**Product:** a tethered hexacopter that holds a radio payload aloft as an antenna mast of variable height.

**Who needs it and why**
- Emergency services, border forces and network operators need radio cover for days where no mast stands.
- Two people bring it in a van and set it up outdoors.

**Targets**
- Payload: 5 kg at 50 m, 4 kg at 90 m.
- Payload box: up to 150 x 250 mm and 90 mm high, with 24 V, 80 W and Ethernet.
- Hover: 50 hours without landing.
- Empty mass: 8.5 kg.
- Take-off pad: 2.6 m across, rotors included.
- Packing: no item longer than 850 mm; the aircraft itself is set up and packed without tools.

**Safety**
- If ground power fails: at least 4 minutes of flight.
- One failed motor must still allow a landing.
- If flight control fails, it must come down slowly, independently of the autopilot.

**Loads and environment**
- Touchdown at 0.5 m/s with payload, also on a wet deck.
- The tether may lean 30 degrees from upright.
- IP54, air up to 45 °C.

**Must mate with our winch**
- 400 V DC, 2 kW continuous, 3.6 kW in short peaks.
- Tether: 3.5 mm, about 18 g/m, with a data pair.
- It ends in a keyed M17 plug, which must carry no pull, and a separate hook that takes the pull.

**Business**
- 50 aircraft a year.
- Works cost under €12,000 each; tooling under €10,000 in all.

**Maker**
- A small aircraft firm with machining, sheet metal, composites, printing and electronics assembly. Local suppliers cast, mould, extrude, weld, coat and make circuit boards.

**Design reasoning**

**What the rotors must lift**

I plan with 10 kg empty, because early weight sums come out above 8.5. With 5 kg of payload and 50 m of tether (0.9 kg) that is 15.9 kg, or 26 N per rotor. At 90 m, 4 kg and 1.6 kg of tether come to less. For gusts I want twice the hover thrust: 53 N each, 318 N in all. If the tether then holds the empty aircraft back, it pulls with 318 - 98 = 220 N.

With one motor dead, its opposite idles and four rotors carry 39 N each. The payload's offset raises one of them to about 45 N, still under 53.

**Propellers and the pad**

Bigger propellers save power but need longer arms. A 34-inch propeller with the same tip gap would need a pad of 2.70 m. A 24-inch one would raise the estimated 1.55 kW of hover power by a fifth, to nearly 1.9 of the winch's 2 kW. I take 29 inches, 736 mm. The motors stand 794 to 808 mm from the middle, the tips pass 56 mm apart, and the rotors need a circle of 2.35 m.

**Motors**

Direct drive needs no gearbox. A bought 100 rpm/V motor kit gives 0.095 N m/A. Hover takes 0.9 N m, or 9.5 A, against 1.1 N m rated; the peak of 1.8 N m takes 19 A, against a 40 A controller. The rotor runs on two sealed 6902 bearings, with a wave washer for preload and a circlip that carries the thrust. After a motor failure the busiest rotor needs about 1.6 N m, so the pilot must land at once.

At full thrust the shafts take 6 x 1.8 N m x 293 rad/s = 3.16 kW. Two 1.75 kW converters supply 3.5 kW. That leaves a tenth for losses and everything else. In hover they take over a quarter, so it is too little.

**Tether in the middle, payload under the nose**

Both want the place under the centre. A tether fixed 168 mm off centre would tilt the aircraft with 220 N x 0.168 m = 37 N m; the payload there makes 8 N m. So the tether gets the centre and the payload an open platform under the nose. That costs each front corner motor about 3 N in hover. Battery and parachute sit behind the middle and give a little back.

The tether's hook takes a nylon-coated wire rope loop on an M6 eye bolt rated at 75 kg, over three times the pull. The loop has a rounded slot to swing in and two 4 mm stainless bars to ride on. One guards the platform's rear edge when the tether leans toward the nose. It lies 164 mm below the middle of the eye, where a lean between nose and side can put the loop's outer strand 164 mm x tan 30° + 28 mm = 123 mm off centre. A bar over the middle 120 mm would end 63 mm short of that, so this one is 276 mm long. The other, 148 mm long, guards the battery housing's lower front edge. The M17 socket sits under the tail, clear of the pull.

**A frame that lets the hull be a cover**

At full thrust an arm bends its mount with 53 N x 0.66 m = 35 N m. One aluminium plate, 54 mm wide at the mount and held to 120 MPa, would have to be 5.7 mm thick. Two plates 55 mm apart turn the moment into 640 N along each, so 1.5 mm below and 1.2 mm above do. Six webs close the box and keep the thin upper plate from buckling; the estimated margin is a factor of two, still to be tested.

Plates and webs are laser-cut: no tooling, and lightening windows cost only cutting time. Arm mounts and the platform's hard points are milled from 6061. No nylon lies between an arm and the frame.

**Hull**

Moulds for large shells would use up the tooling budget at 50 a year. Carbon shells would shield the satellite receiver. Sintered PA12 needs no tools and takes bosses, ducts and seats in one piece. The canopy is 1.2 mm thick, the belly 1.5. The tail is separate and bonded on, because the printer's room ends there. Rim screws stand in slots, since two sintered shells never shrink quite alike.

**Arms that come off by hand**

Folding arms would keep six hinges with cables running through them, and a damaged arm would ground the aircraft. Plug-in arms can be swapped. Each is a bought 30 x 28 mm carbon tube; at the coupling it sees 53 N x 0.594 m / 639 mm³ = 49 MPa. A turned 7075 spigot slides into a socket, and a knurled M40 x 1.5 collar draws it home. Ball plungers keep the collar from turning back.

A key sits above in sockets for one rotor hand and below for the other, and it meets before thread or connector do. An arm of the wrong hand can't be fitted with its motor upright.

**Legs and platform**

Four 14 mm carbon legs splay by 25 degrees and snap into sintered sockets. A 2 mm doubler under the frame leads each leg's root load to the nearest arm mount. The feet are moulded rubber.

The platform is a ribbed PA12 pan under a 1.2 mm aluminium deck with windows. It hangs on four posts of 4 mm 5052 sheet, which bears the bends. Each pair of posts bolts to a hard point that reaches both plates.

**Power, heat and water**

Tether power passes a covered, fused inlet board to the converters, which make 50 V. They stand on an extruded heat sink whose fins hang below the sealed bay. Two fans blow through the fins, and a sponge gasket keeps that wet air out. I estimate 60 W of heat and 36 K of rise, so 81 °C in 45 °C air. Porous plugs let the bay breathe.

An 11-cell, 4.4 Ah pack takes over if the tether dies. It drops out below on a latched tray.

**If control is lost**

A bought spring-ejected parachute has its own cell, trigger and receiver. It cuts the motors before it fires. Two strops tie it to the side arm mounts, not to the hull.

**Cables**

Power and signal leads run inside the arm tubes to blind-mate connectors. Each throttle lead goes straight from the autopilot to its socket, so one bad contact costs one motor. The enable line is shared, though: an open contact in the stop switch or the parachute's relay stops all six, so it needs a second path. The power board's leads end in keyed plugs.

**Assembly and service**

The lower plate is fitted out on the bench and lowered into the hull. Fans, leg sockets and battery housing follow from below, then mounts, webs, upper plate with avionics, and parachute. The canopy closes over them, and platform, arms, battery and legs come last. For service, two quick links free the strops and eight rim screws free the canopy, while the parachute stays packed.

**Check against the brief**

- **Payload 5 kg at 50 m, 4 kg at 90 m:** met on thrust, about 250 N within the winch's peak against 156 N; to be flown.
- **Payload box:** met; a deck 316 mm long, 109 mm under the fan box and about 175 mm between the posts at 90 mm height. A payload that reaches the edge screws needs feet of 7 mm, as their ends stand 6 mm proud.
- **24 V, 80 W, Ethernet:** met, 96 W.
- **50 hours:** to be tested, above all the cooling.
- **Empty mass 8.5 kg:** missed. The pieces come to an estimated 9.8 kg and the cables to 0.25. I know no cheap way to save 1.5 kg, so I ask the buyer: will about 10 kg do, plus what the larger parachute adds?
- **Pad 2.6 m:** met, 2.35 m.
- **Packing:** met; arms and legs come off by hand. The body is about 530 mm long. An arm is 707 mm long, and its 736 mm propeller can stay on if it is turned across the arm.
- **Winch power:** to be tested, with hover estimated at 1.55 kW. Full thrust would use all of the converters' 3.5 kW; with 0.14 kW of converter heat and 0.3 kW lost in the tether, the winch would have to give 3.9 kW. So the autopilot caps total thrust at 300 N. That takes 3.5 x (300 / 318)^1.5 = 3.2 kW, and with some 0.4 kW of losses the winch gives 3.6 kW, with nothing to spare. But scaled from hover, 300 N takes 1.55 x (300 / 156)^1.5 = 4.1 kW, and the winch's peak allows only about 250 N, less in hot air. Motor losses must be measured at high thrust and the cap lowered. Even 300 N is 1.9 times hover: less than I wanted for gusts, so to be flown.
- **Winch's plug and hook:** a keyed M17 socket and a separate loop are drawn; their fit to the winch's parts has to be checked.
- **4 minutes on battery:** about 5, from 3.2 Ah at 38 A; to be tested.
- **One motor out:** enough thrust, 45 of 53 N, but if a front corner motor fails, about 0.6 N m of yaw stays unbalanced and the aircraft turns as it comes down. How fast, and whether the autopilot can still steer it, must be worked out first; then to be tested.
- **Slow descent:** missed. The parachute is rated for 16 kg and the load is 15.9, which leaves nothing for the pull of the winch that comes on top. A larger one must go in. The winch's pull during a descent has to be worked out first, then the parachute's size and the room for its canister; it will add mass.
- **Touchdown at 0.5 m/s:** to be tested. The front legs' roots have the frame's least margin: I expect local yielding above about 0.6 m/s on a wet deck.
- **30 degree tether lean:** to be tested for wear and platform movement. Toward the nose the loop rides on the platform's bar. Toward the tail it would rub on the housing's nylon edge from about 25 degrees on. Instead it meets the housing's bar at about 23 and bends round it by the other 7, which presses with 220 N x 2 sin 3.5° = 27 N. The bar stands 3 mm proud of the edge, so at 30 degrees the loop still clears the nylon.
- **IP54, 45 °C:** to be tested.
- **Cost and tooling:** not costed; to be summed before release, with the foot's mould and the heat sink's die. Sintered shells, laser-cut plates and bought motor kits, tubes and propellers serve them.

One more weak spot: the screws of the hull's sides clamp nylon against the frame and can settle, so they need checking at service. At the battery housing and the leg sockets, screws would squeeze 6 and 8 mm of nylon in the same way, and a loose battery could fall on someone. So aluminium sleeves, set in sealant, take the clamping force there. Washers under the heads of the leg screws hold the sockets up.

Still open, and not yet in the model that follows:

- **Holds up release:** larger parachute, lower thrust cap, second enable path, the sums on steering with one motor out and on cost, and the buyer's answer on mass.

design.py (build123d, millimetres) builds the pieces and their assembly, and ends with product, the parts list, where each made piece names the folder of its shop programs. Its other words: bodies: what moves as one, the first standing still; joins: how the copies of a body hold; joints: a tree, each at 0 in the pose drawn; after: joints that move first; holds_by: the pair that keeps a setting, or hand, or load; cables: drawn only; order: each copy with the way it comes from, and how far; show: about six seconds of the product at work; comes_out: pulls right out; carries: the load of its use; yearly: how many are made in a year; spec: the ratings, loads, sizes and flows of such a product; drives: what moves each axis; tools: tool points with their payload; balances: it walks, flies, swims or balances. Part 1 of 5:

FILE: design.py
"""Tethered heavy-lift hexacopter. The nose points to -y; hull heights count from the seam at the rim."""

import functools
import math

from build123d import *


CLEAR = {3: 3.4, 4: 4.5, 5: 5.5, 6: 6.6}  # clearance holes, ISO 273
PRINT_GAP = 0.3
LEAD_IN = 0.5
EDGE_BREAK = 0.3  # on cut edges that a hand meets

# Hull. An outline is its right half from nose to tail: x, y, corner radius.
WALL, CANOPY_T = 1.5, 1.2
RIM = [(0, -216, 400), (74, -207, 10), (96, -149, 14), (171, -112, 9), (148, -40, 20),
       (148, 40, 20), (171, 112, 9), (96, 149, 10), (96, 190, 12), (0, 202, 300)]
EAVE = [(0, -197, 400), (77, -186, 10), (93, -145, 14), (165, -110, 9), (144, -38, 20),
        (144, 38, 20), (163, 107, 9), (91, 144, 10), (91, 185, 12), (0, 197, 300)]
SIDE_LEDGE = (164, 29)  # the flange reaches out under the side mounts
BAND_H = 10
EAVE_LINE = [(-200, 51), (-145, 60), (-110, 68), (-38, 92), (38, 101), (107, 105), (200, 100)]  # y, height of the wall
ROOF_EDGE = [(0, 0), (2.5, 3.5), (7, 5.5)]  # inset, rise
DOME = [(0, -150, 120), (52, -138, 50), (84, -110, 50), (104, -72, 50), (112, -28, 80),
        (112, 38, 80), (102, 104, 80), (80, 146, 40), (50, 178, 40), (0, 186, 120)]
DOME_RINGS = [(1, 8), (0.93, 14), (0.82, 19)]  # share of the outline, rise over the eave
CROWN_SHARE, CROWN_Z, CROWN_SLOPE = 0.55, 118, 9
TAIL_SPLIT = 162  # the shells are bonded here, where the printer's room ends
JOINT_T, JOINT_WINDOW, PEG_D, PEG_L = 1.2, (170, 92), 2.5, 1.7
SIDE_PEG, TOP_PEG_Z = (89, 30), 104  # the side pegs set the tail cover's height, the top one centres it
SHRINK_SLOT = 1  # pegs and rim screws stand in slots this much longer than wide, as no two sintered shells shrink alike
LAP = (170, 7, 4)  # tongue of the tail floor: width, ahead of and behind the split
FLANGE_Z, FLANGE_T, SEAM = -4, 1.6, 0.5
RIM_W, RIM_LIP, GASKET_T, GASKET_SEAT = 4, 0.9, 2.5, -1.7  # sponge, squeezed by a third
TAPE_W, TAPE_T, TAPE_GAP = 4, 2, 1.4  # sponge tape round the arm mounts and the parachute
RIM_SCREWS = [(66, -195, -45), (155, -91, 17), (155, 91, -17), (84, 176, 0)]  # place, heading toward the wall
RIM_BOSS_D, RIM_BOSS_H = 10, 12
RIM_SINK_D, RIM_SEAT_Z, RIM_PAD_D = 9, FLANGE_Z + 1.5, 12  # the heads lie sunk on flat seats, free to shift along their slots
SIDE_SCREW = (134, 0)
VENTS = [(95.2, -145.1, 55, -50), (144.2, -26, 90, 0)]  # place and heading of each breathing hole
VENT_D, VENT_L, VENT_BOSS_D = 3.5, 3, 7
BEAD_D, BEAD_FOOT, BEAD_TOP = 2, (148.1, -40, 2), (144.4, -38, 88)  # the upright bead in the waist

PLATE_Z, PLATE_T, TOP_Z, TOP_T = 2, 1.5, 57, 1.2  # the two frame plates
PAN_X, PAN_FRONT, PAN_REAR, PAN_Z = 121, -66, 78, -43
PAN_EDGE = [(0, PLATE_Z), (5, PAN_Z + 6), (7, PAN_Z + 2), (11, PAN_Z)]  # inset, height
FAIRING = [(0, -205, 200), (62, -191, 22), (68, -150, 40), (68, -56, 9), (0, -56, 0)]
FAIRING_Z = -21
FAIRING_EDGE = [(0, PLATE_Z), (1.5, FAIRING_Z + 6), (3.5, FAIRING_Z + 2), (7.5, FAIRING_Z)]
BOX_X, BOX_FRONT, BOX_REAR, BOX_Z = 66, -82, -26, -70
LABEL_Y, LABEL_Z, LABEL_SIZE = 40, -20, (56, 20)
AIR_SLOTS, AIR_SLOT_SIZE = (-58, 72), (4, 20)
REAR_SLOTS_X, FRONT_SLOTS_X = (86, 94, 102, 110), (86, 93, 100)
DRAINS, DRAIN_D = [(106, -12), (80, -57), (106, -55)], 4
PORTS_AT, PORT_THREAD = [(77, -30), (98.5, -30), (-92, -44)], 16  # M12 sockets for the payload, M16 x 1.5 in the floor
SERVICE_AT = (-52, -56)
SWITCH_AT, SWITCH_THREAD = (97, 2), 12
STATUS_AT, STATUS_LENS, STATUS_SCREWS = (92, 52), (6, 24), [(10, -26), (10, 12)]
BAY_X, BAY_FRONT, BAY_ROUND_Y, BAY_Z, BAY_RIM = 76, 48, 100, -128, 5
LOCK_Y, LOCK_Z, KNOB_D = 126, -100, 28
LOCK_D, LOCK_THREAD, LOCK_BOSS, LOCK_BODY, LOCK_STROKE, LOCK_LUG, LOCK_NUT = 6, 12, 13, 20, 9, 11, 18
LOCK_SPARE, LOCK_PLAY, LOCK_PAD_D, LOCK_PAD_T = 1, 0.4, 44, 3
RATING_AT, RATING, RATING_T, RATING_PAD, RATING_SCREWS = (108, -114), (16, 18), 1, 2, [(4, 5), (-4, -5)]  # on the right wall: y, z
SHIELD = [(0, -211, 220), (62, -195, 10), (73, -165, 30), (73, -83, 5), (0, -83, 0)]
SHIELD_Z, SHIELD_T = -37.2, 1.2
SHIELD_POSTS = [(53, -180), (53, -91)]

# Arms. Along an arm, x counts from its root.
ARM_Z, ARM_RISE, ARM_L = 35, 5, 629
SIDE_ROOT, CORNER_ROOT, CORNER_HEADING = 167, (138, 131), 64
TUBE_D, TUBE_BORE, TUBE_START, TUBE_L = 30, 28, -15, 583
TAB_W, TAB_FACE, BOSS_D, BOSS_END = 54, -7, 53, 6
SOCKET_D, SOCKET_END = 48, 20
COLLAR_D, COLLAR_GAP, COLLAR_END = 52, 0.5, 28
SPIGOT_D, SPIGOT_END = 33, 35
PLUNGER_R, PLUNGER_D, PLUNGER_L = 22, 4, 9
SPANNER_D = 3.3  # two holes between the plungers take a pin spanner
KNURL_DEPTH = 0.3  # the collar's rim is knurled for a gloved hand, and drawn plain

# Pods and motors. The motor's axis is z; the neck slopes with the arm.
POD_D, POD_BOTTOM, POD_TOP, POD_LIFT = 92, -17, 4, 3
NECK_END, NECK_R, THROAT_W, THROAT_FILLET = -96, 16.5, 35, 6
FLARE_START, FLARE_END, FLARE_R, RAMP_END = -64, -50, 24.5, -34
CLAMP_GAP, EAR_Z, CAP_EAR_Z, CAP_FRONT = 0.4, -6, 5, -46.5
EAR_X, EAR_Y, EAR_R, EAR_FILLET = (-88, -73), 20, 3.8, 2.2
WINDOW, WINDOW_R, LAMP_X, LAMP_SLOT = (34, 29), 2.2, 36, (5, 28)
POD_SCREW_R, POD_SCREW_SEAT = 41, -14
BASE_TOP, SKIRT_D, DECK_Z = 6, 78, 12
BELL_D, RING_Z, RING_H = 88, 13, 18
BELL_EDGE_Z, BELL_CONE_Z, HUB_D, HUB_Z = 35, 38, 31, 41
PROP_D, PROP_PITCH, PROP_HUB_D, PROP_HUB_H = 736, 241, 34, 10  # 29 x 9.5 inch
PROP_BLADE = [(12, 24, 8.5), (35, 30, 6.5), (70, 52, 5), (115, 64, 4.2), (170, 59, 3.5),
              (235, 47, 2.7), (300, 34, 2), (345, 23, 1.5), (PROP_D / 2, 9, 1)]  # radius, chord, thickness
PROP_ANGLES = (155, 0, 135, 160, 145, 165)
HANDS = (-1, 1, -1, 1, -1, 1)  # 1 turns anticlockwise seen from above

# Legs. Along a leg, z counts up from the top of its socket.
LEG_TOP, LEG_SHIFT, LEG_SPLAY = (103, 96), 1, 25
FRONT_LEG_HEADING, REAR_LEG_HEADING = 39.5, 43
LEG_D, LEG_BORE, LEG_START, LEG_L = 14, 12, -7, 340
CONE_D, CONE_TIP_D, CONE_L, CONE_RIBS = 34, 21, 45, (-17, -23, -29, -35)
FOOT = [(9, 0), (14.5, -18), (14.5, -19.5), (5, -30), (0, -31)]  # radius, depth
FOOT_TOP, FOOT_GROOVES = -326, (-5, -9.5, -14)
BUTTON_Z, RELEASE_Z, BUTTON_D = -30, -60, 4
LEG_SEAT_D, LEG_SEAT_H = 47, 3
LEG_KEY, BUTTON_GROOVE = (4, 6), (12, 1, 5)  # notch in the tube: width, depth; lead-in: mouth, depth, land before the hole
LEG_SCREWS, LEG_SCREW_SEAT = [(-8, 9.5), (-8, -9.5)], -4
SLEEVE_D, LEG_WASHER = 6, (9, 0.8)  # sleeves carry the clamping force of leg and housing screws past the nylon; washer: diameter, thickness
RIM_Z = -FLANGE_Z - min((FOOT_TOP + z) * math.cos(math.radians(LEG_SPLAY)) - r * math.sin(math.radians(LEG_SPLAY)) for r, z in FOOT)

# Payload platform
PLATFORM, PLATFORM_Y, PLATFORM_Z, PLATFORM_R = (304, 316), -168, -179, 10
DECK_T, TRAY_H, TRAY_BAND, TRAY_BEVEL = 1.2, 9.3, 2.8, 16
GRID = (56, 58)  # pitch of edge screws and ribs, five bays each way
TRESTLE_T, TRESTLE_BEND_R, TRESTLE_FOOT = 4, 5, 18
POSTS = [((81.5, -155), -90, 58, 37, 23), ((76.5, -117), 52, 70, 0, 20)]  # top, heading, run, side step, width
GUSSETS, GUSSET_L = (0, 11), 40  # the rear post widens outward toward its root, behind the leg
# A hard point joins each trestle to both frame plates. Along it, x counts from the front bolt
HARD_AT, HARD_HEADING, HARD_BOLT_X, HARD_TOP_X = (81.5, -147), 107, (0, 22), 36
HARD_T, HARD_FOOT_H, HARD_END, HARD_ARM, HARD_HEAD, HARD_FILLET = 8, 9, 4.5, (4, 15), (8, 11), 3.5
TRESTLE_SPACER_D = 10

LOOP_W, LOOP_BOTTOM, ROPE_D, LOOP_SPREAD = 54, -228, 2.5, 42
LOOP_SLOT, LOOP_LIP, WEAR_BAR = (54, 28), 3, (4, 0.5, 276)  # room to swing 30 degrees; bar: diameter, wall, length
HOUSING_BAR_L, HOUSING_BAR_AT = 148, (BAY_FRONT - 2.5, BAY_Z + 5)  # a second bar, at the battery housing's lower front edge: y, z
TETHER_AT, TETHER_D, TETHER_PLUG_D = (-50, 178), 3.5, 22
# Power connector M17 x 1: the aircraft has the pins, the live cable the sunk sleeves
TETHER_THREAD, TETHER_FLANGE_T, TETHER_SHELL_L, TETHER_CUP, TETHER_KEY = 17, 3, 14, (13.6, 10), (1.6, 1)
TETHER_PINS = [([(3.5, 0), (-3.5, 0)], 2, 7), ([(1.5, -4), (-1.5, -4)], 1, 5)]  # places, diameter, length: power, then the data pair, which mates last
TETHER_BEND_R, TETHER_HEADING, TETHER_RUN = 120, 120, 1200  # along the ground to the winch

# Arm mount. A post is given by its inner and outer side.
MOUNT_FRONT, MOUNT_REAR, MOUNT_RING_D, MOUNT_RING_Z, MOUNT_FILLET = -26, -42, 41, 32, 3
UPPER_POST, LOWER_POST, MOUNT_FOOT_T, MOUNT_THREAD_DEPTH = (14, 20), (13, 17), 3, 8
MOUNT_BOLT_X, TOP_BOLT_Y, FOOT_BOLT_Y = (-30.5, -38.5), 17, 23
COVER_REAR, COVER_T = -25, CANOPY_T
SIDE_TAPE_X, CORNER_TAPE_X, SIDE_TAPE_LEG, CORNER_TAPE_LEG = COVER_REAR + 0.5, TAB_FACE - TAPE_W, 32.5, 33.8

# Arm coupling. The key meets 11 mm from home, the thread 8.5 and the connector 7.
BARREL_D, BARREL_END, SOCKET_FLOOR, SOCKET_HEAD, SHOULDER, SOCKET_PIN_X = 36, -40, -36, 5.5, 9, -34
THREAD_D, THREAD_PITCH, RELIEF = 40, 1.5, 2.5  # M40 x 1.5
SPIGOT_PLAY, SPIGOT_NOSE, SPIGOT_FLANGE_D, SPIGOT_FLANGE_T, GLUE_GAP = 0.1, -32, 38, 2.5, 0.1  # the hard anodising of spigot and socket takes half of the play
SEAL_X, SEAL_W, SEAL_ROOT_D, SEAL_BORE, SEAL_CORD = -19, 2, 30.6, 30, 1.5
KEY_X, KEY_SLOT_END, KEY_LEAD_IN, PIN_D, PIN_L, CLOCK_X = -22.5, -22, 1, 3, 4, -80
PIN_HOLE, PIN_SLOT = PIN_D - 0.02, PIN_D + 0.1  # undersize reamer; sliding
SPIGOT_PIN_X, SPIGOT_PIN_TOP = TUBE_START + 2, 16.3
PLUG_BACK, JACK_BACK, JACK_TIP, JACK_FLANGE_T = TUBE_START + 6, BARREL_END - 8, SPIGOT_NOSE + 7, 3.5
CORES, CORE_D = [(4, 0), (-4, 0), (0, -5)], (3, 3, 2.5)  # plus, minus and signal in an arm: across, up
THROTTLE_AT, THROTTLE_D = (0, 5), 2  # the lead that comes from the autopilot to the jack's back
BUNG_X, BUNG_D, BUNG_T, POD_DRAIN_X, POD_DRAIN_D = -90, TUBE_BORE + 1, 3, -60, 2.5
PLUG_D, JACK_D, JACK_FLAT, JACK_FLOAT, JACK_SPARE = 25, 18, 7.5, 0.5, 1
JACK_SCREW_R, JACK_SCREW_ANGLES = 12.5, (-15, 195)  # the jack fits one way round only
DIMPLES, DIMPLE_D = 12, 1.6
COLLAR_BORE, COLLAR_LAND = 35, 2  # the collar is bored out behind the land that guides it

# Pod and motor inside
POD_WALL, POD_BOSS_R, POD_BOSS_FILLET, LUG_Z, LUG_W = 1.5, 4.2, 4.5, 1, 9
CHANNEL_W, CHANNEL_END, BORE_END_R, CAP_END_T = 24, -63, 3, 2.5
ESC_X, ESC_W, ESC_H = (-34, 28), 44, 11.5
LENS_FRAME, LENS_H, LAMP_BOARD, LAMP_BOARD_T = (9, 32), 3, (9, 32), 1
BEARING_D, BEARING_B, SHAFT_D, BEARING_RACE_D = 28, 7, 15, 19.2  # 6902
BEARING_SEAT, SPACER_D = BEARING_D - 0.015, BEARING_D - 0.1  # N7; sliding
JOURNAL_D, HUB_BORE = SHAFT_D - 0.02, SHAFT_D + 0.1  # the rings slide to the wave washer's preload and are bonded there; the journal passes the hub freely
DECK_UNDER, SPACER_L, SPACER_BORE, LIP_D, LIP_T, SKIRT_T = 10.4, 4, 25, 25.5, 1, 1.5
STATOR_D, STATOR_BORE, STATOR_Z, STATOR_H, YOKE_D, TEETH = 81, 32, 17, 10, 58, 36
COIL, COIL_Z, PHASE_D, PHASE_R, PHASE_ANGLES = (29.5, 39, 4.8), 13.5, 3.5, 31, (170, 180, 190)
RING_BORE, MAGNETS, AIR_GAP = 85.6, 42, 0.5
WAVE_H, CLIP_T, CLIP_GROOVE_D, CLIP_GROOVE_W, SHAFT_END = 0.9, 1, 14.3, 1.1, 7.8  # DIN 471, 15 x 1
PRESS, NOSE_D, BELL_WEB_Z, BELL_RIM_BORE = 0.03, 19.5, 33.5, 83
SPOKES, SPOKE_W, BELL_WINDOW, BELL_WINDOW_R = 6, 7, (18.5, 38.5), 3.5
SHAFT_HEAD_D, SHAFT_HEAD_H, SHAFT_BORE, SHAFT_BORE_END = 18, 1.5, 12.5, 37
PILOT_BORE, PILOT_BORE_END, DRILL_POINT = 7, 44.5, math.tan(math.radians(20))  # a 140 degree drill
PILOT_D, PILOT_H, PROP_BOLTS, PROP_WASHER_T, PROP_WASHER_BORE = 10, 6, 23, 2, 15
BEARING_Z = (DECK_UNDER + BEARING_B + SPACER_L, DECK_UNDER)
LIP_Z = BEARING_Z[0] + BEARING_B
NOSE_Z = LIP_Z + WAVE_H

# Frame and equipment
PLATE_TOP = PLATE_Z + PLATE_T
CLINCH = {3: (4.2, 6.3, 1.5), 4: (5.4, 7.9, 2)}  # shank, body, height
BAY_SCREWS = [(69, 56), (61, 132)]
PAN_BEAM = (BAY_X - 8, PAN_REAR - 1, PAN_X, PAN_REAR + 8, 3)  # stiffens the floor between pan and rear leg
DUCT_GASKET_W, DUCT_SEAT_W, DUCT_SEAT_OUT = 3.5, 5, 1.2  # the gasket and its land; the room round it, and how far that reaches past the duct's walls
# A doubler under the lower plate ties each leg's screws to the inner foot of its arm mount; its outline is in the mount's frame
DOUBLER, DOUBLER_T = [(MOUNT_FRONT, 5, 5), (MOUNT_FRONT, 28, 4), (-56, 35.5, 5), (-65, 5, 5)], 2
SINK_Y, SINK, SINK_T, SINK_RIB, SINK_SCREWS = -14, (140, 112), 2, 3, (126, 102)
FIN_FIRST, FIN_PITCH, FINS, FIN_T, FIN_H, FIN_L = 13, 8, 7, 1.2, 19, 88
RIB_CUT = (6, 70)  # the ribs are milled away between their tapped ends
CONVERTER, CONVERTER_X, CONVERTER_SCREWS, CONVERTER_SEAT = (36, 111, 10), 37, (24, 80), 7
BOARD_T, BOARD_SPACER = 1.6, 15
POWER_Z = PLATE_TOP + SINK_T + BOARD_SPACER
# Keyed plugs of the boards, in each board's own frame: middle, heading from minus to plus
XT30, XT60, LINE_PLUG = (5, 10), (7.2, 16), (7.62, 12)  # pitch, height of the half on the board
XT60_HOLE, HEADER_H = 4.5, 7
ARM_PLUGS = [(64, 14, -90), (47, 50, 180), (-47, 50, 0), (-64, 14, -90), (-50, -49, 180), (50, -49, 0)]
FEED_PLUGS, BATTERY_PLUG, PAYLOAD_PLUG = [(33, -47, 0), (-33, -47, 0)], (-28, 34, 0), (27, 50, 0)
ARM_HEADERS = [(48, -1), (59, 30), (-59, 30), (-48.5, 0.5), (-61, -29), (61, -29)]
FAN_HEADERS, AVIONICS_HEADERS = [(63, -20), (-63, -20)], [(38, 20), (36, 10)]
COMPUTER_HEADER, SWITCH_HEADER, STATUS_HEADER = (0, -51), (61, -10), (63, -1)
BRAKE_HEADER, CHARGER_HEADER, PACK_HEADER, CHUTE_HEADER = (-63, -4), (-44, 27), (-33, 50), (38, 31)
LINE_IN_PLUG, LINE_OUT_PLUGS, LAMP_PADS = (-47, 0, -90), [(43.5, 0, -90), (27, 0, -90)], [(0, 13), (0, -13)]
INLET_AT, INLET, INLET_SCREWS, INLET_SPACER = (21, 170.5), (110, 32), (102, 25), 10
INLET_COVER_H, INLET_COVER_T, INLET_SKIRT, INLET_WELL_D = 17, 0.9, 3, 6.2
# The cable's plug, GMSTB 2,5/2-ST-7,62, is 15 thick and 15.2 wide, and stands out over its header toward +x
PLUG_WINDOW, PLUG_OVERHANG = (19, 16), 2
CLIP_AT = (64.5, 106)
FAN_X, FAN_Y, FAN, FAN_PITCH, FAN_BOSS, FAN_DECK_Z = 26.5, -54, (50, 15), 40, (8, 8), -28
DUCT_T, FIN_GAP, WELL, LEAD_SLOT_AT, LEAD_SLOT = 1, 0.6, (32, 22), (-47, -34), (14, 6)  # the well's half width and rear
INTAKE_Z, INTAKE_SLOT, INTAKE_PITCH, INTAKES = -54, (4.5, 20), 6.5, (16, 5)  # in the fan box's rear and left wall
FAN_COVER_H, FAN_COVER_SCREWS, FAN_COVER_BOSS = 4, (120, 44), (11, 10)
BATTERY, BATTERY_Y, BATTERY_JACK, JACK_BODY, JACK_SCREWS = (126, 50, 92), 81, (-52, 66.5), (24, 12), 34
CRADLE_T, CRADLE_H, GUIDE_X, JACK_H, JACK_GAP, JACK_DEPTH = 1.5, 24, 40, 7, 2, 10
GUIDE_GAP, GUIDE_Z, REAR_GUIDE_X, REAR_MOUTH, GUIDE_HOLE = 0.4, (-58, -44), 58, 7, 22
GRIP_AT, GRIP, GRIP_LIP = (-30, 122), (42, 23, 16), 8  # a finger pocket with a lip to hook behind
TETHER_DEPTH, CHUTE_TAPE_Z, CHUTE_COLLAR_Z = 12, 112, 107
PORT_DEPTH, TETHER_PLUG_L, SWITCH_BODY, STATUS_H = 10, 66, (16, 20, 15), 8
CHUTE_Y, CHUTE_D, CHUTE_H, CHUTE_BOLT_R, CHUTE_WINDOW = 106, 92, 120, 50, 83
STRAP_T, STRAP_R, BRIDLE_D = 1.5, 10.5, 3
STROP_X, STROP_SEAT_D, STROP_SEAT_Z, STROP_SEAT_H = 120, 21, 104, 5  # a level seat in the roof, where each strop leans in from its eye, for a slit grommet
LINK_AT, LINK_HEADING, LINK_SLOPE, LINK_ROLL = (80, 40, 123.3), 131, 8, 10  # a quick link lies on the dome, between strop and bridle
LINK, LINK_WIRE, LINK_NUT = (26, 12), 2.5, (5, 8)
THERMAL_FUSE = (8, 11, 4)
RESISTOR_AT, RESISTOR, RESISTOR_L, RESISTOR_SCREWS = (-104, -6), (14, 27, 14), 50, [(10, 9), (-10, -9)]
# Boxed units: place, size; each takes two screws from above, through a foot in each end
UNIT_FOOT, UNIT_NOTCH = 3, 8
COMPUTER = ((0, -138), (88, 56, 18))
REGULATOR = ((92, 46), (34, 50, 13))
CHARGER = ((-92, 46), (30, 50, 13))
MODEM = ((-88, 0), (36, 64, 15))
RADIO = ((88, 0), (30, 56, 11))
GNSS_Y, GNSS_D, GNSS_H, GNSS_SCREWS, GNSS_SPACER = -72, 52, 14, 30, 10
AUTOPILOT, GEL_PAD, GEL_PITCH = (44, 70, 22), (12, 4), (28, 52)
GROMMETS, GROMMET_D = [(90, -36), (-90, -36), SWITCH_AT], 14
PLATE_WINDOWS = [(6, -99, 74, -85, 6), (48, -158, 66, -114, 8)]
NOSE_WINDOW, INLET_WINDOW = (-33, -159, 33, -114, 8), (-23, 158, 65, 181, 6)
TOP_WINDOWS = [(24, -88, 80, -44, 12), (26, -24, 68, 32, 10), (94, -70, 124, -36, 10), (60, 58, 82, 96, 9), (94, 56, 124, 76, 9)]
# Webs make a box of the frame; their tabs are bonded in the lower plate
# Each arm's lift pushes the upper plate inward with up to 640 N. Screwed to the lugs of the two cross webs, it buckles at twice that.
WEB_T, WEB_H, WEB_TAB, WEB_PLAY, WEB_BAR, WEB_NODE = 1.2, TOP_Z - PLATE_TOP, 10, 0.2, 9, 4.5
SIDE_WEB_AT, SIDE_WEB_L, SIDE_WEB_HOLE = (135, 51.5), 47, 31
FRONT_WEB_Y, FRONT_WEB_NODES = -104.5, (-93, -46.5, 0, 46.5, 93)  # below and above in turn
REAR_WEB_Y, REAR_WEB_FOOT, HANGER_W, REAR_WEB_NODES = 48, 10, 14, (-133, -100, -58, 0, 58, 100, 133)
SIDE_WEB_TABS, FRONT_WEB_TABS, REAR_WEB_TABS = ([14], [14]), ([9, 84], []), ([0, 58, 126], [])  # to each side: below, above
FRONT_WEB_LUGS, REAR_WEB_LUGS = [46.5], [0, 48, 100]
WEB_LUG_W, WEB_LUG_L, WEB_LUG_HOLE, WEB_BEND_R, WEB_DROP = 12, 12, 7, 1.5, 3.3  # length and hole from the web's middle
TRAY_T, TRAY_BOSS_D, TRAY_SEAT, DECK_BAR, LIMBER = 1, 9, -6, 8, (6, 2)
DECK_WINDOW = (GRID[0] - DECK_BAR, GRID[1] - DECK_BAR, 8)  # width, length, corner radius
PAYLOAD_X, PAYLOAD_Y, PAYLOAD_EDGE = (47, 128), 60, 5.5

# Eye bolt M6, as sold
EYE_BOLT_D = 6  # thread, major diameter
EYE_BOLT_PITCH = 1  # thread pitch
EYE_BOLT_L = 13  # thread length below the collar
EYE_BOLT_COLLAR = 20  # collar diameter
EYE_BOLT_E = 6  # collar height
EYE_BOLT_OUTER = 36  # ring, outer diameter
EYE_BOLT_INNER = 20  # ring, inner diameter
EYE_BOLT_H = 36  # from the seat to the ring's top
LOOP_Z = PLATE_Z - EYE_BOLT_H + (EYE_BOLT_OUTER - EYE_BOLT_INNER) / 4

# Nylon P-clip, as sold
P_CLIP_D, P_CLIP_W, P_CLIP_T, P_CLIP_BEND, P_CLIP_GAP = 5, 10, 1.2, 1, 0.2
P_CLIP_HOLE, P_CLIP_REACH, P_CLIP_END = 4.4, 10.5, 15.5  # the screw's hole; from the cable's axis to the screw, and to the legs' end


UP = (Align.CENTER, Align.CENTER, Align.MIN)
DOWN = (Align.CENTER, Align.CENTER, Align.MAX)


def polar(radius, angle):
    return radius * math.cos(math.radians(angle)), radius * math.sin(math.radians(angle))


def both_sides(points):
    return [(side * x, *rest) for x, *rest in points for side in (1, -1)]


def poles(place, plug):
    """The pins of a two-pole plug: plus, then minus."""
    x, y, heading = place
    return [(x + u, y + v) for u, v in (polar(side * plug[0] / 2, heading) for side in (1, -1))]


def whole(half):
    """The full outline, anticlockwise, from its right half."""
    return [p for p in half if p[0] or p[2]] + [(-x, y, r) for x, y, r in half[::-1] if x]


def contour(corners, inset=0, height=lambda y: 0):
    """A wire through anticlockwise corners (x, y, radius), drawn in by inset and lifted to height(y)."""
    points = [Vector(x, y) for x, y, _ in corners]
    runs = []
    for k, point in enumerate(points):
        into, out = (point - points[k - 1]).normalized(), (points[(k + 1) % len(points)] - point).normalized()
        turn = math.atan2(into.cross(out).Z, into.dot(out))
        middle = Vector(-(into + out).Y, (into + out).X).normalized()
        corner = point + middle * (inset / math.cos(turn / 2))
        radius = max(corners[k][2] - math.copysign(inset, turn), 0.5) if corners[k][2] else 0
        reach, bulge = radius * abs(math.tan(turn / 2)), math.copysign(radius / math.cos(turn / 2) - radius, turn)
        runs.append([p + Vector(0, 0, height(p.Y)) for p in (corner - into * reach, corner + middle * bulge, corner + out * reach)])
    edges = []
    for k, (start, crown, end) in enumerate(runs):
        edges.append(Edge.make_line(runs[k - 1][2], start))
        if corners[k][2]:
            edges.append(Edge.make_three_point_arc(start, crown, end))
    return Wire(edges)


def outline(corners, inset=0, plane=Plane.XY):
    return plane * Face(contour(corners, inset))


def oblong(x0, y0, x1, y1, radius):
    return [(x1, y0, radius), (x1, y1, radius), (x0, y1, radius), (x0, y0, radius)]


def level(z):
    return Plane.XY.offset(z)


def across(x):
    """The plane square to x, with y to the right and z up."""
    return Plane.YZ.offset(x)


def half_section(points, axis=Axis.Z):
    """The face that a turned piece is revolved from: (radius, place along the axis)."""
    return Face(Wire.make_polygon([(r, 0, s) if axis == Axis.Z else (s, 0, r) for r, s in points]))


def arch(x, grow=0, low=-ARM_Z - 10):
    """Section of an arm mount's tab."""
    r = TAB_W / 2 + grow
    return across(x) * Face(Wire([Edge.make_three_point_arc((r, 0), (0, r), (-r, 0)), Edge.make_line((-r, 0), (-r, low)),
                                  Edge.make_line((-r, low), (r, low)), Edge.make_line((r, low), (r, 0))]))


# Places, in the hull's coordinates
CORNER_X, CORNER_Y = CORNER_ROOT
MOUNTS = [Location((x, y, 0), (0, 0, heading)) for x, y, heading in (
    (SIDE_ROOT, 0, 0), (CORNER_X, CORNER_Y, CORNER_HEADING), (-CORNER_X, CORNER_Y, 180 - CORNER_HEADING),
    (-SIDE_ROOT, 0, 180), (-CORNER_X, -CORNER_Y, 180 + CORNER_HEADING), (CORNER_X, -CORNER_Y, -CORNER_HEADING))]
ARM_IN_MOUNT = Location((0, 0, ARM_Z), (0, -ARM_RISE, 0))
ARMS = [mount * ARM_IN_MOUNT for mount in MOUNTS]
# The hull's wall crosses a side mount upright and at its root, a corner mount near its face
SIDE_TAPE = Pos(SIDE_TAPE_X, 0, ARM_Z + (SIDE_TAPE_X + TAPE_W / 2) * math.tan(math.radians(ARM_RISE)))
TAPES = [mount * (ARM_IN_MOUNT * Pos(CORNER_TAPE_X, 0, 0) if k % 3 else SIDE_TAPE) for k, mount in enumerate(MOUNTS)]
NECK_IN_POD = Location((0, 0, -POD_LIFT), (0, -ARM_RISE, 0))
NECKS = [arm * Pos(ARM_L, 0, 0) for arm in ARMS]
PODS = [neck * NECK_IN_POD.inverse() for neck in NECKS]
ROTORS = [pod * Rot(0, 0, angle) for pod, angle in zip(PODS, PROP_ANGLES)]
KEYED = [arm * Rot(90 - 90 * hand, 0, 0) for arm, hand in zip(ARMS, HANDS)]  # the key is above or below, by the rotor's hand
LEG_SEATS = [Location((sx * LEG_TOP[0], LEG_SHIFT + sy * LEG_TOP[1], FLANGE_Z), (0, 0, heading)) for sx, sy, heading in (
    (1, 1, REAR_LEG_HEADING), (-1, 1, 180 - REAR_LEG_HEADING), (-1, -1, 180 + FRONT_LEG_HEADING), (1, -1, -FRONT_LEG_HEADING))]
LEG_IN_SEAT = Rot(0, -LEG_SPLAY, 0)
LEGS = [seat * LEG_IN_SEAT for seat in LEG_SEATS]
WAIST = RIM[4][0]
FLANGE = [*RIM[:4], (*RIM[4][:2], 8), (WAIST, -SIDE_LEDGE[1] - 5, 3), (SIDE_LEDGE[0], -SIDE_LEDGE[1], 6),
          (*SIDE_LEDGE, 6), (WAIST, SIDE_LEDGE[1] + 5, 3), (*RIM[5][:2], 8), *RIM[6:]]


def spot(place, x=0, y=0, z=0):
    return tuple((place * Pos(x, y, z)).position)


def way(place, x=0, y=0, z=0):
    return tuple((place * Pos(x, y, z)).position - place.position)


def eave_height(y):
    for (y0, z0), (y1, z1) in zip(EAVE_LINE, EAVE_LINE[1:]):
        if y <= y1:
            return z0 + (z1 - z0) * (y - y0) / (y1 - y0)


@functools.cache
def canopy_body(wall=0.0):
    """The upper hull as a solid; with a wall, the room inside it."""
    def dome(share):
        return whole([(x * share, y * share, r * share) for x, y, r in DOME])

    rings = [contour(whole(RIM), wall, lambda y: -bool(wall)), contour(whole(RIM), wall + 0.3, lambda y: BAND_H)]
    for (inset, rise), inward, down in zip(ROOF_EDGE, (1, 0.7, 0.2), (0.3, 0.8, 1.05)):
        rings.append(contour(whole(EAVE), inset + wall * inward, lambda y: eave_height(y) + rise - wall * down))
    for share, rise in DOME_RINGS:
        rings.append(contour(dome(share), wall * 0.4, lambda y: eave_height(y) + rise - wall))
    rings.append(contour(dome(CROWN_SHARE), 0, lambda y: CROWN_Z - wall + y * math.tan(math.radians(CROWN_SLOPE))))
    return Solid.make_loft(rings, ruled=True)


def bay_outline(inset, z):
    """Section of the battery housing: square in front, round behind."""
    r, front = BAY_X - inset, BAY_FRONT + inset
    with BuildSketch() as section:
        with BuildLine():
            FilletPolyline((r, BAY_ROUND_Y), (r, front), (-r, front), (-r, BAY_ROUND_Y), radius=5)
            ThreePointArc((-r, BAY_ROUND_Y), (0, BAY_ROUND_Y + r), (r, BAY_ROUND_Y))
        make_face()
    return level(z) * section.sketch.face()


@functools.cache
def belly_body(wall=0.0):
    """Pan, nose fairing and fan box as one solid; with a wall, the room inside them."""
    def rim(k, z):
        return level(z + (bool(wall) if k == 0 else wall * k / 3))

    def pan(inset):
        x = PAN_X - inset
        return oblong(-x, PAN_FRONT + max(inset - 5, 0), x, PAN_REAR - inset / 2, 6)

    with BuildPart() as box:
        extrude(outline(oblong(-BOX_X, BOX_FRONT, BOX_X, BOX_REAR, 4), wall, level(BOX_Z + wall)), amount=FAIRING_Z + 10 - BOX_Z)
        fillet(box.edges().group_by(Axis.Z)[0], 3 - wall)
    with BuildPart() as body:
        loft([outline(pan(inset), wall, rim(k, z)) for k, (inset, z) in enumerate(PAN_EDGE)], ruled=True)
        extrude(bay_outline(-PRINT_GAP - wall, BAY_Z), amount=10 - BAY_Z, dir=(0, 0, 1), mode=Mode.SUBTRACT)
        loft([outline(whole(FAIRING), inset + wall, rim(k, z)) for k, (inset, z) in enumerate(FAIRING_EDGE)], ruled=True)
        add(box.part)
    return body.part


def post_shape(run):
    """Bend angle and straight length of a platform post that steps out by run between its tabs."""
    drop, r = FLANGE_Z - PLATFORM_Z - TRESTLE_T, TRESTLE_BEND_R + TRESTLE_T / 2
    angle = math.atan2(drop, run)
    return math.degrees(angle), (drop - 2 * r * (1 - math.cos(angle))) / math.sin(angle)


def post_foot(post):
    """Where a post's foot tab begins, on the platform; x points along the tab."""
    top, heading, run, step, _ = post
    angle, length = post_shape(run)
    out = 2 * (TRESTLE_BEND_R + TRESTLE_T / 2) * math.sin(math.radians(angle)) + polar(length, angle)[0]
    return Location((*top, PLATFORM_Z), (0, 0, heading)) * Pos(out, step, 0)


def unit_screws(unit):
    (x, y), (wide, long, _) = unit
    reach = (max(wide, long) - UNIT_NOTCH) / 2
    return [(x + s * reach, y) if wide > long else (x, y + s * reach) for s in (1, -1)]


def grid(size, centre=(0, 0)):
    return [(centre[0] + sx * size[0] / 2, centre[1] + sy * size[1] / 2) for sx in (1, -1) for sy in (1, -1)]


def with_mirror(windows):
    return [w for x0, y0, x1, y1, r in windows for w in (oblong(x0, y0, x1, y1, r), oblong(-x1, y0, -x0, y1, r))]


MOUNT_TOPS, MOUNT_FEET = ([(x, s * y) for x in MOUNT_BOLT_X for s in (1, -1)] for y in (TOP_BOLT_Y, FOOT_BOLT_Y))
TOP_BOLTS, MOUNT_BOLTS = ([spot(mount, *at)[:2] for mount in MOUNTS for at in points] for points in (MOUNT_TOPS, MOUNT_FEET))
STRAPS = [mount * Pos(MOUNT_BOLT_X[1], 0) for mount in MOUNTS[::3]]  # the parachute's bridle is made fast to the two side mounts
STRAP_BOLTS = [spot(mount, *at)[:2] for mount in MOUNTS[::3] for at in MOUNT_TOPS[2:]]
STROP_HOLES = both_sides([(STROP_X, 0)])
LINKS = [Location((side * LINK_AT[0], *LINK_AT[1:]), (0, 0, 90 + side * (LINK_HEADING - 90)))
         * Rot(0, -LINK_SLOPE, 0) * Rot(90 + side * (LINK_ROLL - 90), 0, 0) for side in (1, -1)]
HARD_POINTS = [Location((side * HARD_AT[0], HARD_AT[1], 0), (0, 0, 90 + side * (HARD_HEADING - 90))) for side in (1, -1)]
TRESTLE_BOLTS = [spot(HARD_POINTS[0], x)[:2] for x in HARD_BOLT_X]
HARD_FOOT_X = sum(HARD_BOLT_X) / 2
HARD_FEET, HARD_TOPS = ([spot(point, x)[:2] for point in HARD_POINTS] for x in (HARD_FOOT_X, HARD_TOP_X))
LEG_BOLTS = [spot(seat, *at)[:2] for seat in LEG_SEATS for at in LEG_SCREWS]
LEG_MOUNTS, DOUBLER_Z = [(MOUNTS[1], 1), (MOUNTS[2], -1), (MOUNTS[4], 1), (MOUNTS[5], -1)], PLATE_Z - DOUBLER_T  # each leg's mount, and its side of it
DOUBLERS = [mount * Location((0, 0, DOUBLER_Z if side > 0 else PLATE_Z), (90 - 90 * side, 0, 0)) for mount, side in LEG_MOUNTS]
DOUBLER_BOLTS = [spot(mount, x, side * FOOT_BOLT_Y)[:2] for mount, side in LEG_MOUNTS for x in MOUNT_BOLT_X]
RIM_BOLTS = [at[:2] for at in both_sides(RIM_SCREWS)]
FLANGE_BOLTS = RIM_BOLTS + both_sides([SIDE_SCREW])
JOINT_FACE = Plane.XZ.offset(-TAIL_SPLIT)
JOINT_PEGS = [Location(at) for at in both_sides([SIDE_PEG])] + [Location((0, TOP_PEG_Z), 90)]  # on the joint's face, x along each slot
SINK_BOLTS = grid(SINK_SCREWS, (0, SINK_Y))
CONVERTER_BOLTS = [at for side in (1, -1) for at in grid(CONVERTER_SCREWS, (side * CONVERTER_X, SINK_Y))]
CHUTE_EARS = grid(polar(2 * CHUTE_BOLT_R, 30))
CHUTE_SCREWS = [(x, CHUTE_Y + y) for x, y in CHUTE_EARS]
JACK_BOLTS = [(BATTERY_JACK[0] + s * JACK_SCREWS / 2, BATTERY_JACK[1]) for s in (1, -1)]
INLET_BOLTS, RESISTOR_BOLTS = grid(INLET_SCREWS, INLET_AT), [(RESISTOR_AT[0] + x, RESISTOR_AT[1] + y) for x, y in RESISTOR_SCREWS]
LOWER_UNIT_BOLTS = unit_screws(COMPUTER) + unit_screws(REGULATOR) + unit_screws(CHARGER) + RESISTOR_BOLTS
UPPER_UNIT_BOLTS = unit_screws(MODEM) + unit_screws(RADIO)
LOWER_NUTS = ([at for at in MOUNT_BOLTS if at not in DOUBLER_BOLTS]
              + SINK_BOLTS + INLET_BOLTS + JACK_BOLTS + CHUTE_SCREWS + LOWER_UNIT_BOLTS)  # M3, under the lower plate
RIB_X = sorted({x for x, _ in CONVERTER_BOLTS})
FAN_BOLTS = [(side * FAN_X + s * FAN_PITCH / 2, FAN_Y + s * FAN_PITCH / 2) for side in (1, -1) for s in (1, -1)]
GNSS_BOLTS = [(s * GNSS_SCREWS / 2, GNSS_Y) for s in (1, -1)]
STATUS_BOLTS = [(STATUS_AT[0] + x, STATUS_AT[1] + y) for x, y in STATUS_SCREWS]
EDGE_SCREWS = [(i * GRID[0] / 2, j * GRID[1] / 2) for i in range(-5, 6, 2) for j in range(-5, 6, 2) if 5 in (abs(i), abs(j))]
# The ends of the edge screws stand 6 mm over the deck; a payload that reaches out to these holes stands on feet of 7 mm or more
PAYLOAD_HOLES = ([at for x in PAYLOAD_X for at in grid((2 * x, PLATFORM[1] - 2 * PAYLOAD_EDGE))]
                 + grid((PLATFORM[0] - 2 * PAYLOAD_EDGE, 2 * PAYLOAD_Y)))
FOOT_BOLTS = both_sides([(x, y - PLATFORM_Y) for x, y, _ in (spot(post_foot(post), TRESTLE_FOOT / 2) for post in POSTS)])
BAYS = [(i * GRID[0], j * GRID[1]) for i in range(-2, 3) for j in range(-2, 3)]
OPEN_BAYS = [(x, y) for x, y in BAYS if all(abs(x - u) > GRID[0] / 2 or abs(y - v) > GRID[1] / 2 for u, v in FOOT_BOLTS)]
SKIN_Z, FAN_Z, FAN_COVER_Z = FLANGE_Z + FLANGE_T, FAN_DECK_Z - FAN[1], BOX_Z + FAN_COVER_H
LAST_FIN = FIN_FIRST + (FINS - 1) * FIN_PITCH
FAN_COVER_BOLTS = grid(FAN_COVER_SCREWS, (0, FAN_Y))
VENT_PLACES = [Location((side * x, y, z), (0, 0, 90 + side * (heading - 90))) * Rot(0, -90, 0) for x, y, z, heading in VENTS for side in (1, -1)]
SERVICE = Location((BOX_X, *SERVICE_AT), (0, 90, 0))
PORTS = [Location((*at, PAN_Z), (180, 0, 0)) for at in PORTS_AT]
RATING_PLACE = Location(Plane((BAY_X + RATING_PAD, *RATING_AT), x_dir=(0, 1, 0), z_dir=(1, 0, 0)))
WEAR_BAR_AT = ((PLATFORM[1] + WEAR_BAR[0] + GLUE_GAP) / 2, -DECK_T / 2)


def pegs(at, d, z0, z1):
    """Upright cylinders, for a row of bosses or holes."""
    return [Solid.make_cylinder(d / 2, z1 - z0, Plane((x, y, z0))) for x, y in at]


def slabs(x, y, z):
    """A block between two values along each axis, and its twin on the other side."""
    return [Solid.make_box(x[1] - x[0], y[1] - y[0], z[1] - z[0], Plane((x0, y[0], z[0]))) for x0 in (x[0], -x[1])]


def behind_split():
    return Solid.make_box(600, 300, 600, Plane((-300, TAIL_SPLIT, -300)))

@functools.cache
def canopy_shell():
    with BuildPart() as fittings:
        for x, y, heading in RIM_SCREWS:
            with BuildSketch():
                with Locations(Location((x, y), heading) * Pos(10, 0), Location((-x, y), 180 - heading) * Pos(10, 0)):
                    SlotCenterToCenter(20, RIM_BOSS_D)
            extrude(amount=RIM_BOSS_H)
        with BuildSketch(JOINT_FACE):
            Rectangle(300, 200, align=(Align.CENTER, Align.MIN))
            RectangleRounded(JOINT_WINDOW[0], 2 * JOINT_WINDOW[1], 20, mode=Mode.SUBTRACT)
        extrude(amount=JOINT_T, both=True)
        # collars that bear on the sealing tapes
        add(pegs([(0, CHUTE_Y)], CHUTE_D + 2 * (TAPE_GAP + WALL), CHUTE_COLLAR_Z, CROWN_Z + 30))
        for tape in TAPES:
            extrude(tape * arch(0, TAPE_GAP + CANOPY_T), amount=3 * TAPE_W, dir=way(tape, 1))
        with Locations(VENT_PLACES):
            Cylinder(VENT_BOSS_D / 2, 2 * VENT_L + 1)
        split(bisect_by=Plane.XY)
        with BuildSketch():  # the face that bears on the gasket
            add(outline(whole(RIM)))
            add(outline(whole(RIM), RIM_W), mode=Mode.SUBTRACT)
        extrude(amount=CANOPY_T)
        add(canopy_body(CANOPY_T / 2), mode=Mode.INTERSECT)
    with BuildPart() as shell:
        add(canopy_body())
        add(canopy_body(CANOPY_T), mode=Mode.SUBTRACT)
        add(fittings.part)
        add(pegs(STROP_HOLES, STROP_SEAT_D, STROP_SEAT_Z - STROP_SEAT_H, STROP_SEAT_Z + PLATE_T))
        for foot, top in zip(*(map(Vector, both_sides([end])) for end in (BEAD_FOOT, BEAD_TOP))):
            add(Solid.make_cylinder(BEAD_D / 2, (top - foot).length, Plane(foot, z_dir=top - foot)))
        for arm in ARMS:
            extrude(arm * arch(BOSS_END, TAPE_GAP), amount=BOSS_END - COVER_REAR + 5, dir=way(arm, -1), mode=Mode.SUBTRACT)
        add(pegs([(0, CHUTE_Y)], CHUTE_D + 2 * TAPE_GAP, TOP_Z, 200), mode=Mode.SUBTRACT)
        with Locations((0, CHUTE_Y, CHUTE_COLLAR_Z)):
            Cone(CHUTE_D / 2 + TAPE_T + 0.1, CHUTE_D / 2 + TAPE_GAP, 3, align=UP, mode=Mode.SUBTRACT)
        add(pegs(RIM_BOLTS, 5, 0, RIM_BOSS_H - 2), mode=Mode.SUBTRACT)
        # these holes pass the sewn loops of the parachute's strops
        for face in (STROP_SEAT_Z - STROP_SEAT_H, STROP_SEAT_Z + PLATE_T):
            add(pegs(STROP_HOLES, STROP_SEAT_D - 2 * WALL, face, face + STROP_SEAT_H), mode=Mode.SUBTRACT)
        add(pegs(STROP_HOLES, GROMMET_D, STROP_SEAT_Z, STROP_SEAT_Z + PLATE_T), mode=Mode.SUBTRACT)
        with Locations(VENT_PLACES):
            Cylinder((VENT_D + GLUE_GAP) / 2, 12, mode=Mode.SUBTRACT)
    return shell.part


def make_upper_hull():
    with BuildPart() as hull:
        add(canopy_shell())
        add(behind_split(), mode=Mode.SUBTRACT)
        with BuildSketch(JOINT_FACE):
            with Locations(JOINT_PEGS):
                SlotCenterToCenter(SHRINK_SLOT, PEG_D + PRINT_GAP)
        extrude(amount=PEG_L, mode=Mode.SUBTRACT)
    return hull.part


def make_tail_cover():
    with BuildPart() as cover:
        add(canopy_shell())
        add(behind_split(), mode=Mode.INTERSECT)
        with BuildSketch(JOINT_FACE):
            with Locations(JOINT_PEGS):
                Circle(PEG_D / 2)
        extrude(amount=PEG_L)
        chamfer(cover.edges().group_by(Axis.Y)[0], LEAD_IN)
    return cover.part


@functools.cache
def flange():
    """The flat floor of the hull with its rim and the seats of the rim screws; their slots point to the middle, which keeps the canopy centred."""
    with BuildPart() as floor:
        extrude(outline(whole(FLANGE), 0, level(FLANGE_Z)), amount=-SEAM - FLANGE_Z)
        extrude(outline(whole(FLANGE), RIM_LIP, level(GASKET_SEAT)), amount=GASKET_T, mode=Mode.SUBTRACT)
        extrude(outline(whole(RIM), RIM_W, level(SKIN_Z)), amount=-SKIN_Z, mode=Mode.SUBTRACT)
        with BuildSketch(level(SKIN_Z)):  # pads that the canopy is drawn down on, inside the gasket
            with Locations(RIM_BOLTS):
                Circle(RIM_PAD_D / 2)
            add(outline(whole(RIM), RIM_W), mode=Mode.INTERSECT)
        extrude(amount=-SKIN_Z)
        add(pegs(both_sides([SIDE_SCREW]), RIM_PAD_D, SKIN_Z, PLATE_Z))
        add(pegs(FLANGE_BOLTS, RIM_SINK_D, FLANGE_Z, RIM_SEAT_Z), mode=Mode.SUBTRACT)
        with BuildSketch(level(RIM_SEAT_Z)):
            with Locations([Location((x, y), math.degrees(math.atan2(y, x))) for x, y in FLANGE_BOLTS]):
                SlotCenterToCenter(SHRINK_SLOT, CLEAR[4])
        extrude(amount=PLATE_Z - RIM_SEAT_Z, mode=Mode.SUBTRACT)
    return floor.part


def leg_cone(grow=0):
    """The outside of a leg socket."""
    taper = (CONE_D - CONE_TIP_D) / 2 / CONE_L
    with BuildPart() as cone:
        with Locations(LEG_IN_SEAT * Pos(0, 0, -CONE_L)):
            Cone(CONE_TIP_D / 2 + grow, CONE_D / 2 + 12 * taper + grow, CONE_L + 12, align=UP)
        split(bisect_by=Plane.XY, keep=Keep.BOTTOM)
    return cone.part


def leg_seat():
    """The ring under the hull that locates a leg socket."""
    lean = (CONE_D - CONE_TIP_D) / 2 / CONE_L * math.tan(math.radians(LEG_SPLAY))  # the slanted cut is wider on the inner side
    with BuildPart() as seat:
        Cone(LEG_SEAT_D / 2 - LEG_SEAT_H / 2, LEG_SEAT_D / 2, LEG_SEAT_H, align=DOWN)
        with Locations(LEG_IN_SEAT * Pos(-CONE_D / 2 * lean, 0, 0) * Rot(0, 0, 90)):
            Cylinder(CONE_D / 2 / (1 - lean**2) + PRINT_GAP, LEG_SEAT_D, mode=Mode.SUBTRACT)
    return seat.part


def air_duct():
    """The fans hang under a deck and blow into a plenum, whose only way out is between the fins

    About 7 l/s pass, which makes 0.6 K/W: the converters' 60 W in hover warm the sink by 36 K.
    """
    box, floor, shelf = oblong(-BOX_X, BOX_FRONT, BOX_X, BOX_REAR, 4), PAN_Z + WALL / 2, PLATE_TOP - FIN_H - FIN_GAP
    fins, start = (FIN_FIRST - FIN_T / 2 - FIN_GAP, LAST_FIN + FIN_T / 2 + FIN_GAP), BOX_REAR - WALL / 2
    with BuildPart() as duct:
        extrude(outline(box, 0, level(floor)), amount=PLATE_Z - floor)
        add(slabs((BOX_X - 1, BOX_X + 0.8), (BOX_FRONT + 4, PAN_FRONT + 3), (FAIRING_Z / 2, PLATE_Z)))  # shuts the nose off from the pan
        extrude(outline(box, WALL, level(floor)), amount=PLATE_Z - floor, mode=Mode.SUBTRACT)
        add(slabs(fins, (BOX_REAR - 4, BOX_REAR), (shelf, PLATE_Z)), mode=Mode.SUBTRACT)
        extrude(outline(box, WALL / 2, level(FAN_DECK_Z)), amount=WALL)
        add(pegs(both_sides([(FAN_X, FAN_Y)]), FAN[0] - 2.5, FAN_DECK_Z, FAN_DECK_Z + WALL), mode=Mode.SUBTRACT)
        add(pegs(FAN_BOLTS, FAN_BOSS[0], FAN_DECK_Z, FAN_DECK_Z + FAN_BOSS[1]))
        add(pegs(FAN_BOLTS, 2.8, FAN_DECK_Z, FAN_DECK_Z + FAN_BOSS[1]), mode=Mode.SUBTRACT)
        # shelves close the fins from below; the well that carries them keeps warm air from the tether's slot
        add(slabs(fins, (start, SINK_Y + FIN_L / 2), (shelf - DUCT_T, shelf)))
        add(slabs((WELL[0] - DUCT_T, WELL[0]), (start, WELL[1]), (floor, shelf)))
        for half, top in ((WELL[0], shelf), (fins[0], PLATE_Z)):
            add(slabs((0, half), (WELL[1] - DUCT_T, WELL[1]), (floor, top)))
    return duct.part


def duct_band(width, z):
    """A band along the rim of plenum and pan."""
    neck, side, bay = FAIRING[2][0] + DUCT_SEAT_OUT, PAN_X + DUCT_SEAT_OUT, BAY_X - DUCT_SEAT_OUT
    edge = whole([(neck, BOX_FRONT - DUCT_SEAT_OUT, 5), (neck, PAN_FRONT - DUCT_SEAT_OUT, 1), (side, PAN_FRONT - DUCT_SEAT_OUT, 7),
                  (side, PAN_REAR, 7), (bay, PAN_REAR, 2), (bay, BAY_FRONT + DUCT_SEAT_OUT, 4)])
    with BuildSketch() as band:
        add(outline(edge, (DUCT_SEAT_W - width) / 2))
        add(outline(edge, (DUCT_SEAT_W + width) / 2), mode=Mode.SUBTRACT)
    return level(z) * band.sketch.face()


def loop_lip():
    with BuildPart() as lip:
        with BuildSketch(level(PAN_Z)):
            SlotOverall(*(side + 2 * LOOP_LIP for side in LOOP_SLOT))
            SlotOverall(*LOOP_SLOT, mode=Mode.SUBTRACT)
        extrude(amount=LOOP_LIP)
        fillet([edge for face in lip.faces().filter_by(Plane.XY) for edge in face.inner_wires()[0].edges()], LOOP_LIP / 2 - 0.1)
    return lip.part


def make_lower_hull():
    with BuildPart() as hull:
        add(flange())
        add(behind_split(), mode=Mode.SUBTRACT)
        add([seat * leg_seat() for seat in LEG_SEATS])
        add(belly_body())
        add(belly_body(WALL), mode=Mode.SUBTRACT)
        add(air_duct())
        # seats under the frame plate
        add(pegs([spot(seat)[:2] for seat in LEG_SEATS], CONE_D + 2, SKIN_Z, DOUBLER_Z))
        add(pegs(both_sides(TRESTLE_BOLTS), TRESTLE_SPACER_D + 2 * WALL, SKIN_Z, PLATE_Z))
        add(pegs(both_sides(BAY_SCREWS), SLEEVE_D + 2 * WALL, SKIN_Z, PLATE_Z))
        for beam in with_mirror([PAN_BEAM]):
            extrude(outline(beam, 0, level(SKIN_Z)), amount=PLATE_Z - SKIN_Z, dir=(0, 0, 1))
        # room for the legs' doublers, and the duct gasket's land
        for doubler in DOUBLERS:
            extrude(doubler * outline(DOUBLER, -PRINT_GAP), amount=DOUBLER_T, dir=way(doubler, z=1), mode=Mode.SUBTRACT)
        extrude(duct_band(DUCT_SEAT_W, PLATE_Z + GASKET_SEAT), amount=GASKET_T, dir=(0, 0, 1), mode=Mode.SUBTRACT)
        extrude(duct_band(DUCT_GASKET_W, PLATE_Z + GASKET_SEAT), amount=DUCT_T, dir=(0, 0, -1))
        add(pegs(MOUNT_BOLTS, CLINCH[3][1] + 0.7, SKIN_Z, PLATE_Z), mode=Mode.SUBTRACT)
        add(pegs(SINK_BOLTS[1::2], CLINCH[3][1] + 0.5, FLANGE_Z, PLATE_Z), mode=Mode.SUBTRACT)
        for at, d in ((LEG_BOLTS, SLEEVE_D + PRINT_GAP), (both_sides(TRESTLE_BOLTS), TRESTLE_SPACER_D + GLUE_GAP),
                      (both_sides(BAY_SCREWS), SLEEVE_D + GLUE_GAP)):
            add(pegs(at, d, FLANGE_Z, PLATE_Z), mode=Mode.SUBTRACT)
        add(pegs(both_sides(SHIELD_POSTS), 8.5, FAIRING_Z, FAIRING_Z + 8))
        add(pegs(both_sides(SHIELD_POSTS), 4, FAIRING_Z, FAIRING_Z + 6), mode=Mode.SUBTRACT)
        # the mouth of the fan box
        split(bisect_by=level(FAN_COVER_Z))
        add(pegs(FAN_COVER_BOLTS, FAN_COVER_BOSS[0], FAN_COVER_Z, FAN_COVER_Z + FAN_COVER_BOSS[1]))
        add(pegs(FAN_COVER_BOLTS, 2.3, FAN_COVER_Z, FAN_COVER_Z + FAN_COVER_BOSS[1] - 1), mode=Mode.SUBTRACT)
        # air intakes, and a way in for the leads of fans and service socket
        with BuildSketch(Plane.XZ.offset(-BOX_REAR)):
            with Locations((0, INTAKE_Z)):
                with GridLocations(INTAKE_PITCH, 0, INTAKES[0], 1):
                    SlotOverall(*INTAKE_SLOT[::-1], rotation=90)
        extrude(amount=WALL, mode=Mode.SUBTRACT)
        with BuildSketch(across(-BOX_X)):
            with Locations((FAN_Y, INTAKE_Z)):
                with GridLocations(INTAKE_PITCH, 0, INTAKES[1], 1):
                    SlotOverall(*INTAKE_SLOT[::-1], rotation=90)
        extrude(amount=WALL, mode=Mode.SUBTRACT)
        with BuildSketch(Plane.YZ):
            with Locations(LEAD_SLOT_AT):
                SlotOverall(*LEAD_SLOT)
        extrude(amount=BOX_X + 1, both=True, mode=Mode.SUBTRACT)
        # air outlets
        with BuildSketch(Plane.YZ):
            with Locations([(y, LABEL_Z) for y in AIR_SLOTS]):
                SlotOverall(*AIR_SLOT_SIZE[::-1], rotation=90)
        sides = extrude(amount=PAN_X + 1, both=True, mode=Mode.PRIVATE)
        add(sides - Solid.make_box(2 * PAN_X - 20, 400, 100, Plane((10 - PAN_X, -200, -90))), mode=Mode.SUBTRACT)
        for y, row in ((PAN_REAR - 3, REAR_SLOTS_X), (PAN_FRONT, FRONT_SLOTS_X)):
            with BuildSketch(Plane.XZ.offset(-y)):
                with Locations(both_sides([(x, LABEL_Z - 4) for x in row])):
                    SlotOverall(*AIR_SLOT_SIZE[::-1], rotation=90)
            extrude(amount=4, both=True, mode=Mode.SUBTRACT)
        # raised field for the type plate
        lean = math.degrees(math.atan(PAN_EDGE[1][0] / (PLATE_Z - PAN_EDGE[1][1])))
        wall_x = PAN_X - (PLATE_Z - LABEL_Z) * math.tan(math.radians(lean))
        with BuildSketch(Plane((wall_x, LABEL_Y, LABEL_Z), x_dir=(0, 1, 0), z_dir=way(Rot(0, lean, 0), 1))):
            RectangleRounded(*LABEL_SIZE, 2)
        extrude(amount=0.6, both=True)
        # openings in the floor of the pan
        with BuildSketch(level(PAN_Z)):
            SlotOverall(*(side + 1.5 * LOOP_LIP for side in LOOP_SLOT))
            with Locations(both_sides(DRAINS)):
                Circle(DRAIN_D / 2)
            with Locations(SWITCH_AT):
                Circle(SWITCH_THREAD / 2 + 0.1)
            with Locations(STATUS_AT):
                RectangleRounded(STATUS_LENS[0] + PRINT_GAP, STATUS_LENS[1] + PRINT_GAP, 1)
            with Locations(STATUS_BOLTS):
                Circle(CLEAR[3] / 2)
        extrude(amount=WALL + 0.5, mode=Mode.SUBTRACT)
        add(loop_lip())
        with Locations(*PORTS, SERVICE):
            Cylinder(PORT_THREAD / 2 + 0.1, 6, mode=Mode.SUBTRACT)
        with Locations((*BATTERY_JACK, FLANGE_Z)):
            Box(JACK_BODY[0] + 1, JACK_BODY[1] + 1, FLANGE_T, align=UP, mode=Mode.SUBTRACT)
    return hull.part
